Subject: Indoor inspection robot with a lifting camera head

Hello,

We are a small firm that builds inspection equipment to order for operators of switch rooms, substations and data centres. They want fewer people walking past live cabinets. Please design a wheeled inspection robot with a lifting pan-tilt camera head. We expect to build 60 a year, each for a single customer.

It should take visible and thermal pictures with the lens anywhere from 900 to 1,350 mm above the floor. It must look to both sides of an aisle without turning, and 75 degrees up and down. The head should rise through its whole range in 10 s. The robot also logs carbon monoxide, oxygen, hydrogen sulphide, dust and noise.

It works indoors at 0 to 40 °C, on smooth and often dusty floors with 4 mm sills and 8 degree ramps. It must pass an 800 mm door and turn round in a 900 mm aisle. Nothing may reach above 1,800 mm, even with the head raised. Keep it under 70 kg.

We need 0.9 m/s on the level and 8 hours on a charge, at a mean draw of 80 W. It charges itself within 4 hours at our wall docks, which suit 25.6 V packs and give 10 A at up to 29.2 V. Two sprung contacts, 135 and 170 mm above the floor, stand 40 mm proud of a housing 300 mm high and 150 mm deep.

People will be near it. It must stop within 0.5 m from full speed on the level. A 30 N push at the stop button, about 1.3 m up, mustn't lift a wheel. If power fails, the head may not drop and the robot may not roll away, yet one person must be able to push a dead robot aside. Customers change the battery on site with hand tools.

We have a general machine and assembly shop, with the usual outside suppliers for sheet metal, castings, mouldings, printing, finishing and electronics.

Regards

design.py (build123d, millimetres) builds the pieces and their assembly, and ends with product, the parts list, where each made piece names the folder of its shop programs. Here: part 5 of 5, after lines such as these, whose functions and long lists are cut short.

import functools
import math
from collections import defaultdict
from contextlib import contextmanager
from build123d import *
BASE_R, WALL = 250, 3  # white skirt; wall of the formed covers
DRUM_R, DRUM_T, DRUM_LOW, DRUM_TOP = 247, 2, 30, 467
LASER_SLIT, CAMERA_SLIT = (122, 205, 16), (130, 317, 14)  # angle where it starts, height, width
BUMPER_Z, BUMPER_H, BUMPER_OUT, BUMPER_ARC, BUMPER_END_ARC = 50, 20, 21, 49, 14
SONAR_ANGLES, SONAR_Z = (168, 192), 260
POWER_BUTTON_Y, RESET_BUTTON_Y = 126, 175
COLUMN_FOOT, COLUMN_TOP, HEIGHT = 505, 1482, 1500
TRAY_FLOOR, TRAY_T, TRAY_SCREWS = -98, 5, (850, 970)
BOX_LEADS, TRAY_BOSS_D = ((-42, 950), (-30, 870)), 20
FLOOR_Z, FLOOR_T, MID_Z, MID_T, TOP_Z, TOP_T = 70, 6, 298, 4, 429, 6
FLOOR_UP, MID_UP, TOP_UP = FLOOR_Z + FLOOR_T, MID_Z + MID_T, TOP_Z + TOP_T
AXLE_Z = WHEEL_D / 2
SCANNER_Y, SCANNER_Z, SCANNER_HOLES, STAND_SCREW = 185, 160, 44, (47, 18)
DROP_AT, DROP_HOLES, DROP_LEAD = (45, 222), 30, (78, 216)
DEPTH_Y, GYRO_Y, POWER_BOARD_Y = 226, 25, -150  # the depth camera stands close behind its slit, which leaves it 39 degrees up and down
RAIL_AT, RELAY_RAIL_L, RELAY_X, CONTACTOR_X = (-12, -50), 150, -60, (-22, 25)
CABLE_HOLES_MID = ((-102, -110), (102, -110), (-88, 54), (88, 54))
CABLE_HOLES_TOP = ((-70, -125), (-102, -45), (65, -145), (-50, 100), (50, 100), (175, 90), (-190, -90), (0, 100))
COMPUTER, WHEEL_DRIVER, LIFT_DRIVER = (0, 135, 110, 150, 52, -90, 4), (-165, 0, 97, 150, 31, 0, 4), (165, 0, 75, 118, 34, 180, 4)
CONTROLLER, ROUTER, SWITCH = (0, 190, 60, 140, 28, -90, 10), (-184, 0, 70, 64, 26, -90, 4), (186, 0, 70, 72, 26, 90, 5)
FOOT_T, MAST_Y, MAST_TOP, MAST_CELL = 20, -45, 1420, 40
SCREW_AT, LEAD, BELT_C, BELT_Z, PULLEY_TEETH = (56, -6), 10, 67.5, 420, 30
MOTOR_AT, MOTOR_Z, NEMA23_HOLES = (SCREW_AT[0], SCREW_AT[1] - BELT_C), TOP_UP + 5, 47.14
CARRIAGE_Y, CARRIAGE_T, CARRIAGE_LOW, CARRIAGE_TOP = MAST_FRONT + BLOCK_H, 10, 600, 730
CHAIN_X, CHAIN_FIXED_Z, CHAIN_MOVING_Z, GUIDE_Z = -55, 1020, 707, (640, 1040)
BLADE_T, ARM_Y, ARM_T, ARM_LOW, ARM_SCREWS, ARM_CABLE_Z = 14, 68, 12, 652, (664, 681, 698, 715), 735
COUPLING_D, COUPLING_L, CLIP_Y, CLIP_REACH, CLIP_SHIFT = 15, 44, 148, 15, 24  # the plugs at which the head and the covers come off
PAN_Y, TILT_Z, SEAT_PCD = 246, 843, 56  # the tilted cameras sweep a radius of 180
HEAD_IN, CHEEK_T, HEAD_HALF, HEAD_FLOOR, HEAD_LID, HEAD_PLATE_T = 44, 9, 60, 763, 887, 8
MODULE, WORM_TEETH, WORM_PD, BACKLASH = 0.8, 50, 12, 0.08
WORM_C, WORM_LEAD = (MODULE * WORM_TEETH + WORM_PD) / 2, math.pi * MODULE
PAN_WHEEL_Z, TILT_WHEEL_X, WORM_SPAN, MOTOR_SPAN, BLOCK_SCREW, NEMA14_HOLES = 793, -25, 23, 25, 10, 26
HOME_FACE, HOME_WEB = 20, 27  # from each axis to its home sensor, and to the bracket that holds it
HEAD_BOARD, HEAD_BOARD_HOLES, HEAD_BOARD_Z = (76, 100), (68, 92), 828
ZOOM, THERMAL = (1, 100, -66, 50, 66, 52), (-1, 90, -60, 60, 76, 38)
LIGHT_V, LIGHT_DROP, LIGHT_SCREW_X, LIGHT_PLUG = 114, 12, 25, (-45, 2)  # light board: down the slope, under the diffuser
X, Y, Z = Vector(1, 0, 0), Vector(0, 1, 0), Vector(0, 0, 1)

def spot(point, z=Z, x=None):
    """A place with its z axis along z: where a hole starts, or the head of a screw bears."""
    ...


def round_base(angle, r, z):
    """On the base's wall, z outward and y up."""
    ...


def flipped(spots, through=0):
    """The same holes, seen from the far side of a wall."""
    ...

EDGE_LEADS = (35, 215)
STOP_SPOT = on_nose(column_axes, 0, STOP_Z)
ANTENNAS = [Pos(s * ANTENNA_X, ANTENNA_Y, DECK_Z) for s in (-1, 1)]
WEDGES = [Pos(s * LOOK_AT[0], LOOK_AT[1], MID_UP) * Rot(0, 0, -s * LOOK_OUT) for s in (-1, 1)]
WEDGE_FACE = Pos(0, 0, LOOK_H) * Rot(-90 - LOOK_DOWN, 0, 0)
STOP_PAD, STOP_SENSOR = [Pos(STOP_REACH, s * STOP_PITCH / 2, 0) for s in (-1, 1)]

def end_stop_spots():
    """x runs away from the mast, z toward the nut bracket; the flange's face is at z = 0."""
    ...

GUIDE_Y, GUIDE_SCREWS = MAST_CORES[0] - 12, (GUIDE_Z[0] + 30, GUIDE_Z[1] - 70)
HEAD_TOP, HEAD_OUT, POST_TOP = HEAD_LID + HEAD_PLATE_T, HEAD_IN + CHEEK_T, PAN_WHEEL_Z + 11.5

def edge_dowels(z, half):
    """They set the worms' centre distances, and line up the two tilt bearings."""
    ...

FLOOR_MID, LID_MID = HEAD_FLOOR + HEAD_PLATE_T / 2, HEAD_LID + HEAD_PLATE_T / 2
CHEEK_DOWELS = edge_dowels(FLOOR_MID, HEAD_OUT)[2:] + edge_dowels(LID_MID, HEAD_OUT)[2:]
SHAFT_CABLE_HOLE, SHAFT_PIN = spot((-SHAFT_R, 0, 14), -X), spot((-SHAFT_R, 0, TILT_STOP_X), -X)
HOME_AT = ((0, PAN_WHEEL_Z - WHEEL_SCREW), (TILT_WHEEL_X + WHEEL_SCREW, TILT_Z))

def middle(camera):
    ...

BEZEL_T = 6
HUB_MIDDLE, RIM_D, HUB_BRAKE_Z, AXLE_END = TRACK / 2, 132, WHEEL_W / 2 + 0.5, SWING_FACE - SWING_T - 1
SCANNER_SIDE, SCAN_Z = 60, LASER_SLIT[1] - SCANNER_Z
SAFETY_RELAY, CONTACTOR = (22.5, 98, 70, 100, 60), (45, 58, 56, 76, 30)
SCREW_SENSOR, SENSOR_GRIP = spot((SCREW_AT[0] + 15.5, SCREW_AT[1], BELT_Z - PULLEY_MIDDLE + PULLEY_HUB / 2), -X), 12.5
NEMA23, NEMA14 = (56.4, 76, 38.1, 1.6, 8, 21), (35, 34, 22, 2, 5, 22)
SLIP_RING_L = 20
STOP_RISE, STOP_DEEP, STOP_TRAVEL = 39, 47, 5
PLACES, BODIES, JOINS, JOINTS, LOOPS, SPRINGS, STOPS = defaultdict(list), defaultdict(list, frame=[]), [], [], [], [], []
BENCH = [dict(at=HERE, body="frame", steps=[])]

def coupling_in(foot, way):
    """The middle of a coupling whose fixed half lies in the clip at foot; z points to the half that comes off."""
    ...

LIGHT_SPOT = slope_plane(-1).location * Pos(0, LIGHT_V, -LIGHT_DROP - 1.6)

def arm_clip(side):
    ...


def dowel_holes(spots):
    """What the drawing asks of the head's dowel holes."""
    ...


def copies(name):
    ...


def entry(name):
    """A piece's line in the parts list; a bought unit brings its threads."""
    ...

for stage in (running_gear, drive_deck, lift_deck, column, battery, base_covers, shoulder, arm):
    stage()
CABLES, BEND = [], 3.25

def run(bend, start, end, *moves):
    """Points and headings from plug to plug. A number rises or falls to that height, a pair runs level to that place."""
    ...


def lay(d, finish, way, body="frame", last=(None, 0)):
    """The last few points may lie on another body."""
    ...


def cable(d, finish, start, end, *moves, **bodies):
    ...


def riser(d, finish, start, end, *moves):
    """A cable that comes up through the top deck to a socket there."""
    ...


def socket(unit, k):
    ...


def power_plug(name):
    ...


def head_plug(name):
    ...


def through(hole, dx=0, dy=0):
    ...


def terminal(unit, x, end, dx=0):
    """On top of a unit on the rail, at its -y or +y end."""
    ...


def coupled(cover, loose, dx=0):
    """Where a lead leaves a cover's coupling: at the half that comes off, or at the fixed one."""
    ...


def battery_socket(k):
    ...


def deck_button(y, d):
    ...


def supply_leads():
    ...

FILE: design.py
def stop_leads():
    (m1, m2, m3, m4), (t1, t2, t3, t4, t5, t6, t7, t8) = CABLE_HOLES_MID, CABLE_HOLES_TOP
    relay, contactor = lambda end, dx: terminal(SAFETY_RELAY, RELAY_X, end, dx), lambda k, end, dx: terminal(CONTACTOR, CONTACTOR_X[k], end, dx)
    loop_out, loop_back = [power_plug("contactors") * spot((side * 4.8, -6, 8), -Y) for side in (-1, 1)]
    cable(4.5, "red", loop_out, contactor(0, -1, -12), 378)
    cable(4.5, "red", contactor(0, 1, 12), contactor(1, 1, -7), 378)
    cable(4.5, "red", contactor(1, -1, -7), loop_back, 378)
    cable(3, "yellow", contactor(0, 1, -16), relay(1, 7), 386)
    cable(3, "yellow", contactor(1, -1, 16), relay(-1, 7), 388, (20, -92))
    cable(4, "yellow", relay(-1, -7), power_plug("relay"), 400)
    cable(4, "yellow", STOP_SPOT * spot((5, -19, 8 - STOP_DEEP), -Y), coupled("column", True), 1280)
    cable(4, "yellow", coupled("column", False), relay(-1, 0), (-62, -94), (-80, -66), 570, through(t1, 4, 2), 408)
    cable(3, "yellow", deck_button(RESET_BUTTON_Y, 16), coupled("shoulder", True, -1.6), (94, RESET_BUTTON_Y), (94, 204), (-60, 212), (-118, 186))
    cable(3, "yellow", coupled("shoulder", False, -1.6), relay(1, 2), 473, through(t8, 5.5, 3), 407)
    front, rear = [flipped([round_base(angle, DRUM_R, BUMPER_Z)])[0] for angle in EDGE_LEADS]
    cable(2.5, "yellow", front, coupled("front drum", True), 100, (126, -182), coupled("front drum", True).position.Z)
    cable(2.5, "yellow", coupled("front drum", False), relay(-1, -3.5), 272, through(m1, 4.5, -5), 412)
    cable(2.5, "yellow", rear, coupled("rear drum", True), 104, (-146, 84), 250, (coupled("rear drum", True).position.X, 84), coupled("rear drum", True).position.Z)
    cable(2.5, "yellow", coupled("rear drum", False, 1.5), relay(1, -8), 268, through(m1, -3, 6), 406, (-84, -10))
    cable(4, "yellow", spot((-12, SCANNER_Y - SCANNER_SIDE / 2, SCANNER_Z + 15), -Y), relay(1, -3), 264, through(m3, 5, 4), 400)
    riser(4, "yellow", relay(1, 4.5), socket(CONTROLLER, 2), 402, through(t8, -4, 4))


def drive_leads():
    (m1, m2, m3, m4), (t1, t2, t3, t4, t5, t6, t7, t8) = CABLE_HOLES_MID, CABLE_HOLES_TOP
    for name, side, k, lane, hole in (("left", -1, 3, (), m3), ("right", 1, 2, (362, m4), m4)):
        axle, swung = lambda dy: spot((side * AXLE_END, dy, AXLE_Z), -side * X), ("axle", 4)  # both leads rise from the axle to a level bight that takes up its swing
        cable(6, "black", socket(WHEEL_DRIVER, k), axle(1.5), *lane, 250, (side * 112, 110), 150, (side * (AXLE_END - 20.5), 1.5), AXLE_Z, last=swung)
        cable(3, "black", power_plug(f"{name} brake"), axle(-3), 346 + 2 * side, (side * 82, -146 + 30 * side), through(hole, 4.5 * side, -5), 260, (side * 120, 100), 158, (side * (AXLE_END - 15), -3), AXLE_Z, last=swung)
    cable(6, "black", socket(LIFT_DRIVER, 2), Pos(*MOTOR_AT, MOTOR_Z + NEMA23[1]), 376, through(t3, -4, 0), 540)
    cable(3, "black", power_plug("lift brake"), spot((SCREW_AT[0], SCREW_AT[1] - 38, MAST_TOP + 34), -Y), 392, through(t3, 5, 2), 560, (70, -66), MAST_TOP + 34)
    low, top = [stop * STOP_SENSOR * spot((0, 0, -28.5), -Z) for stop in end_stop_spots()]
    cable(2.5, "grey", low, socket(LIFT_DRIVER, 0), 548, (84, -100), through(t3, 3, 6), 398, (104, -100))
    cable(2.5, "grey", top, socket(LIFT_DRIVER, 0), 1360, (70, -76), 580, through(t3, 2, -5), 388, (108, -110))
    cable(1.5, "grey", flipped([SCREW_SENSOR], 24)[0], socket(LIFT_DRIVER, 0))


def data_leads():
    (m1, m2, m3, m4), (t1, t2, t3, t4, t5, t6, t7, t8) = CABLE_HOLES_MID, CABLE_HOLES_TOP
    riser(4, "blue", socket(COMPUTER, 0), socket(CONTROLLER, 4), 392, through(t8, -3, -3))
    cable(4, "violet", socket(CONTROLLER, 0), socket(WHEEL_DRIVER, 1), through(t4, -5, 3), 378)
    cable(4, "violet", socket(CONTROLLER, 9), socket(LIFT_DRIVER, 1), through(t5, 5, 3), 374)
    riser(3, "violet", Pos(0, GYRO_Y, MID_UP + 24), socket(CONTROLLER, 6), 366, through(t5, -6, -2))
    cable(3, "black", Pos(30, DEPTH_Y, 2 * CAMERA_SLIT[1] - MID_UP), socket(COMPUTER, 2), 360)
    riser(4, "blue", socket(COMPUTER, 1), socket(SWITCH, 1), 386, through(t6, 0, 5))
    riser(4, "blue", spot((0, SCANNER_Y - SCANNER_SIDE / 2, SCANNER_Z + 15), -Y), socket(SWITCH, 2), 270, through(m4, 2, 6), 380, through(t6, -5, 1))
    riser(4, "blue", socket(ROUTER, 1), socket(SWITCH, 3), through(t7, 3, 0), 412, (-150, 44), (100, 44), through(t6, 1, -5))
    riser(3, "violet", battery_socket(1), socket(CONTROLLER, 1), through(m1, -6.5, 0), 416, (-125, -70), (-125, 60), through(t4, -5, -3))
    cable(3, "black", flipped(ANTENNAS, 12)[0], socket(ROUTER, 3), 470, (-160, 60), (-195, 60), (-195, -100), TOP_UP + ROUTER[4] / 2)
    cable(3, "black", flipped(ANTENNAS, 12)[1], socket(ROUTER, 2), 470, (160, -30), (195, -30), (185, -120), (100, -185), (0, -214), (-100, -185), (-177, -120))


def sensor_leads():
    (m1, m2, m3, m4), (t1, t2, t3, t4, t5, t6, t7, t8) = CABLE_HOLES_MID, CABLE_HOLES_TOP
    for side, holes, top_hole, k, wedge in zip((-1, 1), ((m1, m3), (m2, m4)), (t4, t5), (1, 8), WEDGES):
        for end, hole in zip((-1, 1), holes):
            start = spot((side * (DROP_AT[0] + 10), end * DROP_LEAD[1], FLOOR_Z - 10), side * X)
            riser(2.5, "grey", start, socket(CONTROLLER, k), (side * DROP_LEAD[0], end * DROP_LEAD[1]), 100, (side * 88, end * 190), (side * 88, end * 85), 260, through(hole, -2 * side, -6.5 * end),
                  396 + 3 * end, (side * 95, 30 + 30 * end), through(top_hole, 3 * side + 2 * end, -5))
        riser(2.5, "grey", wedge * WEDGE_FACE * spot((0, -9, 10), -Y), socket(CONTROLLER, k), 384, (side * 110, 150), through(top_hole, 0, 6))
    for angle, side in zip(SONAR_ANGLES, (1, -1)):
        plug = coupled("rear drum", True, 2.5 * side)
        cable(2.5, "grey", flipped([round_base(angle, DRUM_R, SONAR_Z)], 16)[0], plug, (-110, 180 - 2 * side), (-146, 78 - 2 * side), (plug.position.X, 78 - 2 * side), plug.position.Z)
    riser(3, "grey", coupled("rear drum", False, -1.5), socket(CONTROLLER, 2), 262, through(m1, -3.5, -5.5), 390, (-130, -70), (-130, 60), t4)
    for k, (x, z) in enumerate(BOX_LEADS):
        riser(4, "grey", spot((x, TRAY_FLOOR, z), Y), socket(CONTROLLER, 3), 570 - 8 * k, (x, -115), through(t1, -3, 3 - 7 * k), 410 + 5 * k, (-90, -80), (-90, 30), through(t4, 5, 3 - 5 * k))
    for side, finish in ((-1, "red"), (1, "black")):
        cable(1.8, finish, LIGHT_SPOT * Pos(-side, 0, 0) * spot((*LIGHT_PLUG, 0), -Z), power_plug("light") * Pos(side * 1.25, 0, 0), 620 + side, through(t3, side - 2, 6), 400 + side)


def head_leads():
    t2, t6 = CABLE_HOLES_TOP[1], CABLE_HOLES_TOP[5]
    fixed, moving, chain_d = GUIDE_Y + 11, CARRIAGE_Y - 11, 12
    chain = lambda x: run(BEND * chain_d, spot((x, fixed, CHAIN_FIXED_Z - 10), -Z), spot((x, moving, CHAIN_MOVING_Z - 10), -Z), CHAIN_MOVING_Z - 80)
    lay(chain_d, "black", chain(CHAIN_X), last=("carriage", 3))  # the energy chain, without its links
    for side, finish, start, moves in ((-1, "red", power_plug("head"), (372, (-102, -80), through(t2, 0, -3), 600, (-85, -25), 1050)),
                                       (1, "blue", socket(SWITCH, 4), (through(t6, -4, -4), 417, (100, 36), (-50, 36), through(t2, 0, 3), 590, (-92, -15), 1058))):
        x, coupling = CHAIN_X + 2.5 * side, coupling_in(arm_clip(side), Y)
        up_the_mast = run(BEND * 4, start, Pos(x, fixed, CHAIN_FIXED_Z + 10), *moves)
        to_the_arm = run(BEND * 4, Pos(x, moving, CHAIN_MOVING_Z + 10), flipped([coupling], COUPLING_L)[0], ARM_CABLE_Z, (2.5 * side, 32 - 3 * side), (2.5 * side, 98), coupling.position.Z)
        lay(4, finish, up_the_mast + chain(x) + to_the_arm, last=("carriage", 3 + len(to_the_arm)))
        cable(3, finish, coupling * Pos(0, 0, COUPLING_L), spot((2 * side, PAN_Y, POST_TOP - SLIP_RING_L), -Z), (coupling.position.X, PAN_Y), body="carriage")
    cable(3, "black", Pos(0, PAN_Y, POST_TOP + 3), head_plug("slip ring"), HEAD_BOARD_Z - 8, body="head")
    motor_end, half = PAN_Y - MOTOR_SPAN - NEMA14[1] + 6, NEMA14[0] / 2
    cable(3, "black", Pos(WORM_C, motor_end, PAN_WHEEL_Z + half), head_plug("pan"), HEAD_BOARD_Z - 6, body="head")
    cable(3, "black", spot((TILT_WHEEL_X + half, motor_end, TILT_Z + WORM_C), X), head_plug("tilt"), body="head")
    for name, (x, z), lane in zip(("pan home", "tilt home"), HOME_AT, (HEAD_BOARD_Z - 15, head_plug("tilt home").position.Z)):
        cable(1.5, "grey", spot((x, PAN_Y - HOME_FACE - 24, z), -Y), head_plug(name), lane, (-38, PAN_Y - 50), (-38, PAN_Y + 24), body="head")
    for name, camera, w in (("zoom", ZOOM, 50), ("thermal", THERMAL, 38)):
        x = SHAFT_CABLE_HOLE.position.Z + camera[0] * 1.4
        cable(2.5, "blue", head_plug(name), spot((middle(camera) - camera[0] * w / 2, PAN_Y, TILT_Z), -camera[0] * X), TILT_Z + 19 - 2 * camera[0], (x + 10, PAN_Y + 10), (x, PAN_Y - 42), TILT_Z, (x, PAN_Y), body="head", last=("cameras", 3))


for leads in (supply_leads, stop_leads, drive_leads, data_leads, sensor_leads, head_leads):
    leads()

if __name__ == "__main__":
    assembly = Compound(children=[
        *copies("Floor plate"),  # Floor plate
        *copies("Floor bush"),  # Floor bush
        *copies("Castor wheel"),  # Castor wheel
        *copies("Castor plate"),  # Castor plate
        *copies("Castor fork"),  # Castor fork
        *copies("Cap screw M6x8"),  # Cap screw M6x8
        *copies("Lower post"),  # Lower post
        *copies("Cap screw M8x20"),  # Cap screw M8x20
        *copies("Buffer stud"),  # Buffer stud
        *copies("Buffer"),  # Buffer
        *copies("Cross shaft"),  # Cross shaft
        *copies("Pillow block"),  # Pillow block
        *copies("Bush"),  # Bush
        *copies("Swing arm"),  # Swing arm
        *copies("Cross pin"),  # Cross pin
        *copies("Hub stator"),  # Hub stator
        *copies("Hub brake"),  # Hub brake
        *copies("Brake lever"),  # Brake lever
        *copies("Hub rotor"),  # Hub rotor
        *copies("Tyre"),  # Tyre
        *copies("Set screw M6x12"),  # Set screw M6x12
        *copies("Cap screw M6x20"),  # Cap screw M6x20
        *copies("Cover bracket"),  # Cover bracket
        *copies("Clinch nut"),  # Clinch nut
        *copies("Cap screw M4x8"),  # Cap screw M4x8
        *copies("Drop sensor"),  # Drop sensor
        *copies("Cap screw M3x8"),  # Cap screw M3x8
        *copies("Battery tray"),  # Battery tray
        *copies("Button screw M5x8"),  # Button screw M5x8
        *copies("Laser scanner"),  # Laser scanner
        *copies("Scanner leg"),  # Scanner leg
        *copies("Cap screw M3x6"),  # Cap screw M3x6

        *copies("Cap screw M5x8"),  # Cap screw M5x8
        *copies("Middle deck"),  # Middle deck
        *copies("Upper post"),  # Upper post
        *copies("Depth camera"),  # Depth camera
        *copies("Cap screw M4x10"),  # Cap screw M4x10
        *copies("Sensor wedge"),  # Sensor wedge
        *copies("Tapping screw"),  # Tapping screw
        *copies("Middle grommet"),  # Middle grommet
        *copies("Strut fork"),  # Strut fork
        *copies("Countersunk screw M5x16"),  # Countersunk screw M5x16
        *copies("P-clip"),  # P-clip
        *copies("Signal coupling"),  # Signal coupling
        *copies("Charge coupling"),  # Charge coupling
        *copies("Strut tube"),  # Strut tube
        *copies("Spring lock nut"),  # Spring lock nut
        *copies("Wheel spring"),  # Wheel spring
        *copies("Strut rod"),  # Strut rod
        *copies("Strut pin"),  # Strut pin
        *copies("E-clip"),  # E-clip
        *copies("Computer"),  # Computer
        *copies("Cap screw M4x6"),  # Cap screw M4x6
        *copies("Wheel driver"),  # Wheel driver
        *copies("Lift driver"),  # Lift driver
        *copies("Gyroscope"),  # Gyroscope
        *copies("Relay rail"),  # Relay rail
        *copies("Button screw M4x6"),  # Button screw M4x6
        *copies("Safety relay"),  # Safety relay
        *copies("Contactor"),  # Contactor
        *copies("Board standoff"),  # Board standoff
        *copies("Power board"),  # Power board
        *copies("Top deck"),  # Top deck
        *copies("Top grommet"),  # Top grommet
        *copies("Dowel"),  # Dowel
        *copies("Mast foot"),  # Mast foot
        *copies("Bearing 7001 inner"),  # Bearing 7001 inner
        *copies("Bearing 7001 outer"),  # Bearing 7001 outer
        *copies("Bearing cap"),  # Bearing cap
        *copies("Lift motor"),  # Lift motor
        *copies("Lift motor shaft"),  # Lift motor shaft
        *copies("Motor pulley"),  # Motor pulley
        *copies("Set screw M4x6"),  # Set screw M4x6
        *copies("Motor nut plate"),  # Motor nut plate
        *copies("Cap screw M5x16"),  # Cap screw M5x16
        *copies("Mast"),  # Mast
        *copies("Slot nut M4"),  # Slot nut M4
        *copies("Slot nut M6"),  # Slot nut M6
        *copies("Slot nut M5"),  # Slot nut M5
        *copies("Rail"),  # Rail
        *copies("Cap screw M4x20"),  # Cap screw M4x20
        *copies("Rail block"),  # Rail block
        *copies("Cap screw M8x30"),  # Cap screw M8x30
        *copies("Gusset"),  # Gusset
        *copies("Cap screw M6x12"),  # Cap screw M6x12
        *copies("Ball screw"),  # Ball screw
        *copies("Ball nut"),  # Ball nut
        *copies("Nut bracket"),  # Nut bracket
        *copies("Cap screw M5x20"),  # Cap screw M5x20
        *copies("Bearing sleeve"),  # Bearing sleeve
        *copies("Screw lock nut"),  # Screw lock nut
        *copies("Screw pulley"),  # Screw pulley
        *copies("Belt"),  # Belt
        *copies("Top plate"),  # Top plate
        *copies("Bearing 6000 inner"),  # Bearing 6000 inner
        *copies("Bearing 6000 outer"),  # Bearing 6000 outer
        *copies("Circlip"),  # Circlip
        *copies("Key"),  # Key
        *copies("Brake"),  # Brake
        *copies("Brake disc"),  # Brake disc
        *copies("Cap screw M4x45"),  # Cap screw M4x45
        *copies("Carriage"),  # Carriage
        *copies("Cap screw M5x12"),  # Cap screw M5x12
        *copies("End stop"),  # End stop
        *copies("Rubber pad"),  # Rubber pad
        *copies("Limit sensor"),  # Limit sensor
        *copies("Sensor nut"),  # Sensor nut
        *copies("Chain guide"),  # Chain guide
        *copies("Chain end"),  # Chain end
        *copies("Panel rib"),  # Panel rib
        *copies("Insert"),  # Insert
        *copies("Large washer"),  # Large washer
        *copies("Cap screw M6x16"),  # Cap screw M6x16
        *copies("Top hoop"),  # Top hoop
        *copies("Button screw M5x12"),  # Button screw M5x12
        *copies("Cap screw M8x25"),  # Cap screw M8x25
        *copies("Belt guard"),  # Belt guard
        *copies("Column back"),  # Column back
        *copies("Brush"),  # Brush
        *copies("Seam tab"),  # Seam tab
        *copies("Button screw M4x10"),  # Button screw M4x10
        *copies("Column front"),  # Column front
        *copies("Collar boss"),  # Collar boss
        *copies("Sponge washer"),  # Sponge washer
        *copies("Stop button body"),  # Stop button body
        *copies("Stop button head"),  # Stop button head
        *copies("Stop button nut"),  # Stop button nut
        *copies("Stop button contacts"),  # Stop button contacts
        *copies("Upper rim"),  # Upper rim
        *copies("Lower rim"),  # Lower rim
        *copies("Diffuser"),  # Diffuser
        *copies("Light post"),  # Light post
        *copies("Light board"),  # Light board
        *copies("Warning label"),  # Warning label
        *copies("Button screw M4x8"),  # Button screw M4x8
        *copies("Oval panel"),  # Oval panel
        *copies("Sensor tray"),  # Sensor tray
        *copies("Button screw M4x20"),  # Button screw M4x20
        *copies("Gas cell"),  # Gas cell
        *copies("Gas sensor"),  # Gas sensor
        *copies("Dust sensor"),  # Dust sensor
        *copies("Top cap"),  # Top cap
        *copies("Battery strap"),  # Battery strap
        *copies("Battery"),  # Battery
        *copies("Cap screw M5x10"),  # Cap screw M5x10
        *copies("Motion controller"),  # Motion controller
        *copies("Router"),  # Router
        *copies("Network switch"),  # Network switch
        *copies("Power coupling"),  # Power coupling
        *copies("Rear drum"),  # Rear drum
        *copies("Flush rivet nut"),  # Flush rivet nut
        *copies("Safety edge"),  # Safety edge
        *copies("Bumper end"),  # Bumper end
        *copies("Drum strap"),  # Drum strap
        *copies("Ultrasonic sensor"),  # Ultrasonic sensor
        *copies("Charge block"),  # Charge block
        *copies("Charge plate"),  # Charge plate
        *copies("Button screw M4x16"),  # Button screw M4x16
        *copies("Contact sleeve"),  # Contact sleeve
        *copies("Ring terminal"),  # Ring terminal
        *copies("Nut M4"),  # Nut M4
        *copies("Cap screw M4x16"),  # Cap screw M4x16
        *copies("Front drum"),  # Front drum
        *copies("Front strap"),  # Front strap
        *copies("Drum stiffener"),  # Drum stiffener
        *copies("Wheel cover"),  # Wheel cover
        *copies("Button screw M4x12"),  # Button screw M4x12
        *copies("Vent band"),  # Vent band
        *copies("Front skirt"),  # Front skirt
        *copies("Rear skirt"),  # Rear skirt
        *copies("Shoulder"),  # Shoulder
        *copies("Antenna base"),  # Antenna base
        *copies("Antenna rod"),  # Antenna rod
        *copies("Power button"),  # Power button
        *copies("Reset button"),  # Reset button
        *copies("Lock nut M22"),  # Lock nut M22
        *copies("Lock nut M16"),  # Lock nut M16
        *copies("Nylon washer"),  # Nylon washer
        *copies("Arm blade"),  # Arm blade
        *copies("Arm plate"),  # Arm plate
        *copies("Arm rib"),  # Arm rib
        *copies("Cap screw M6x50"),  # Cap screw M6x50
        *copies("Head bracket"),  # Head bracket
        *copies("Cover lug"),  # Cover lug
        *copies("Pan post"),  # Pan post
        *copies("Head floor"),  # Head floor
        *copies("Bearing 6804 inner"),  # Bearing 6804 inner
        *copies("Bearing 6804 outer"),  # Bearing 6804 outer
        *copies("Seal carrier"),  # Seal carrier
        *copies("Pan seal"),  # Pan seal
        *copies("Button screw M3x10"),  # Button screw M3x10
        *copies("Worm wheel"),  # Worm wheel
        *copies("Take-up spring"),  # Take-up spring
        *copies("Take-up wheel"),  # Take-up wheel
        *copies("Pan lock nut"),  # Pan lock nut
        *copies("Slip ring"),  # Slip ring
        *copies("Slip ring rotor"),  # Slip ring rotor
        *copies("Head dowel"),  # Head dowel
        *copies("Cheek"),  # Cheek
        *copies("Bearing 6802 inner"),  # Bearing 6802 inner
        *copies("Bearing 6802 outer"),  # Bearing 6802 outer
        *copies("Tilt seal"),  # Tilt seal
        *copies("Worm block"),  # Worm block
        *copies("Bearing 624 inner"),  # Bearing 624 inner
        *copies("Bearing 624 outer"),  # Bearing 624 outer
        *copies("Head motor"),  # Head motor
        *copies("Head motor shaft"),  # Head motor shaft
        *copies("Worm"),  # Worm
        *copies("Set screw M3x3"),  # Set screw M3x3
        *copies("Button screw M3x8"),  # Button screw M3x8
        *copies("Cap screw M4x12"),  # Cap screw M4x12
        *copies("Tilt shaft"),  # Tilt shaft
        *copies("Cable bush"),  # Cable bush
        *copies("Tilt lock nut"),  # Tilt lock nut
        *copies("Sensor block"),  # Sensor block
        *copies("Home sensor"),  # Home sensor
        *copies("Home sensor nut"),  # Home sensor nut
        *copies("Head lid"),  # Head lid
        *copies("Head front"),  # Head front
        *copies("Head standoff"),  # Head standoff
        *copies("Button screw M3x6"),  # Button screw M3x6
        *copies("Head board"),  # Head board
        *copies("Head back"),  # Head back
        *copies("Zoom housing"),  # Zoom housing
        *copies("Camera hub"),  # Camera hub
        *copies("Zoom sun shield"),  # Zoom sun shield
        *copies("Set screw M5x6"),  # Set screw M5x6
        *copies("Zoom camera"),  # Zoom camera
        *copies("Camera sled"),  # Camera sled
        *copies("Cap screw M3x12"),  # Cap screw M3x12
        *copies("Zoom bezel"),  # Zoom bezel
        *copies("Zoom window"),  # Zoom window
        *copies("Zoom rear cap"),  # Zoom rear cap
        *copies("Thermal housing"),  # Thermal housing
        *copies("Thermal sun shield"),  # Thermal sun shield
        *copies("Thermal camera"),  # Thermal camera
        *copies("Thermal bezel"),  # Thermal bezel
        *copies("Thermal window"),  # Thermal window
        *copies("Thermal rear cap"),  # Thermal rear cap
        *copies("Cap screw M6x40"),  # Cap screw M6x40
        *copies("Ethernet coupling"),  # Ethernet coupling
        *copies("Button screw M5x10"),  # Button screw M5x10
        *copies("Bracket cover"),  # Bracket cover
    ])
    product = {
        "name": "Wheeled inspection robot with a lifting pan-tilt camera head",
        "yearly": 60,
        "pieces": {name: entry(name) for name in PLACES},
        "bodies": BODIES,
        "joins": JOINS,
        "joints": JOINTS,
        "loops": LOOPS,
        "springs": SPRINGS,
        "stops": STOPS,
        # The blade, with the screws that run through it, parts the bristles.
        "bends": [[f"Brush-{k}", copy] for k in (1, 2) for copy in ("Arm blade-1", *[f"Cap screw M6x50-{n}" for n in range(1, 5)])],
        "couples": [
            {"follows": "lift screw", "drive": "lift", "ratio": -360 / LEAD, "between": ["Ball screw-1", "Ball nut-1"], "unit": True},
            {"follows": "lift rotor", "drive": "lift screw", "between": ["Screw pulley-1", "Motor pulley-1"], "belt": "Belt-1"},
            {"follows": "pan worm", "drive": "pan", "ratio": WORM_TEETH, "between": ["Worm-1", "Worm wheel-1"]},
            {"follows": "tilt worm", "drive": "tilt", "ratio": WORM_TEETH, "between": ["Worm-2", "Worm wheel-2"]},
        ],
        "drives": [
            {"joint": "right wheel", "by": ["Hub stator-1", "Hub rotor-1"], "rated": 5, "peak": 12, "speed": 708, "brake": True},
            {"joint": "left wheel", "by": ["Hub stator-2", "Hub rotor-2"], "rated": 5, "peak": 12, "speed": 708, "brake": True},
            {"joint": "lift", "by": ["Lift motor-1", "Lift motor shaft-1"], "rated": 200, "peak": 400, "speed": 100, "brake": True},
            {"joint": "pan", "by": ["Head motor-1", "Head motor shaft-1"], "rated": 1, "peak": 1.2, "speed": 60},
            {"joint": "tilt", "by": ["Head motor-2", "Head motor shaft-2"], "rated": 1, "peak": 1.2, "speed": 40},
        ],
        # It carries nothing but its own cameras.
        "tools": [{"on": "Zoom bezel-1", "at": [middle(ZOOM), PAN_Y + ZOOM[3] + BEZEL_T, TILT_Z], "payload_kg": 0}],
        "rolls": {"along": [0, 1, 0], "wheels": [["right wheel", "Tyre-1"], ["left wheel", "Tyre-2"], *[[f"castor wheel {k}", f"Castor wheel-{k}"] for k in range(1, 5)]]},
        "tolerances": {"Cheek": dowel_holes(CHEEK_DOWELS), "Head floor": dowel_holes(edge_dowels(FLOOR_MID, HEAD_IN)), "Head lid": dowel_holes(edge_dowels(LID_MID, HEAD_IN))},
        "cables": CABLES,
        "order": BENCH[0]["steps"],
        "show": [
            {"move": {"roll": 400}, "seconds": 1.2},
            {"move": {"lift": 600}, "seconds": 1.5},
            {"move": {"pan": 100, "tilt": -45}, "seconds": 1},
            {"move": {"pan": -100, "tilt": 50}, "seconds": 1.3},
            {"move": {"lift": 0, "pan": 0, "tilt": 0}, "seconds": 1.2},
        ],
        "spec": {"size": [2 * BASE_R, None, HEIGHT], "grams": 55000, "volts": 25.6, "watts": 80, "run_hours": 8},
    }
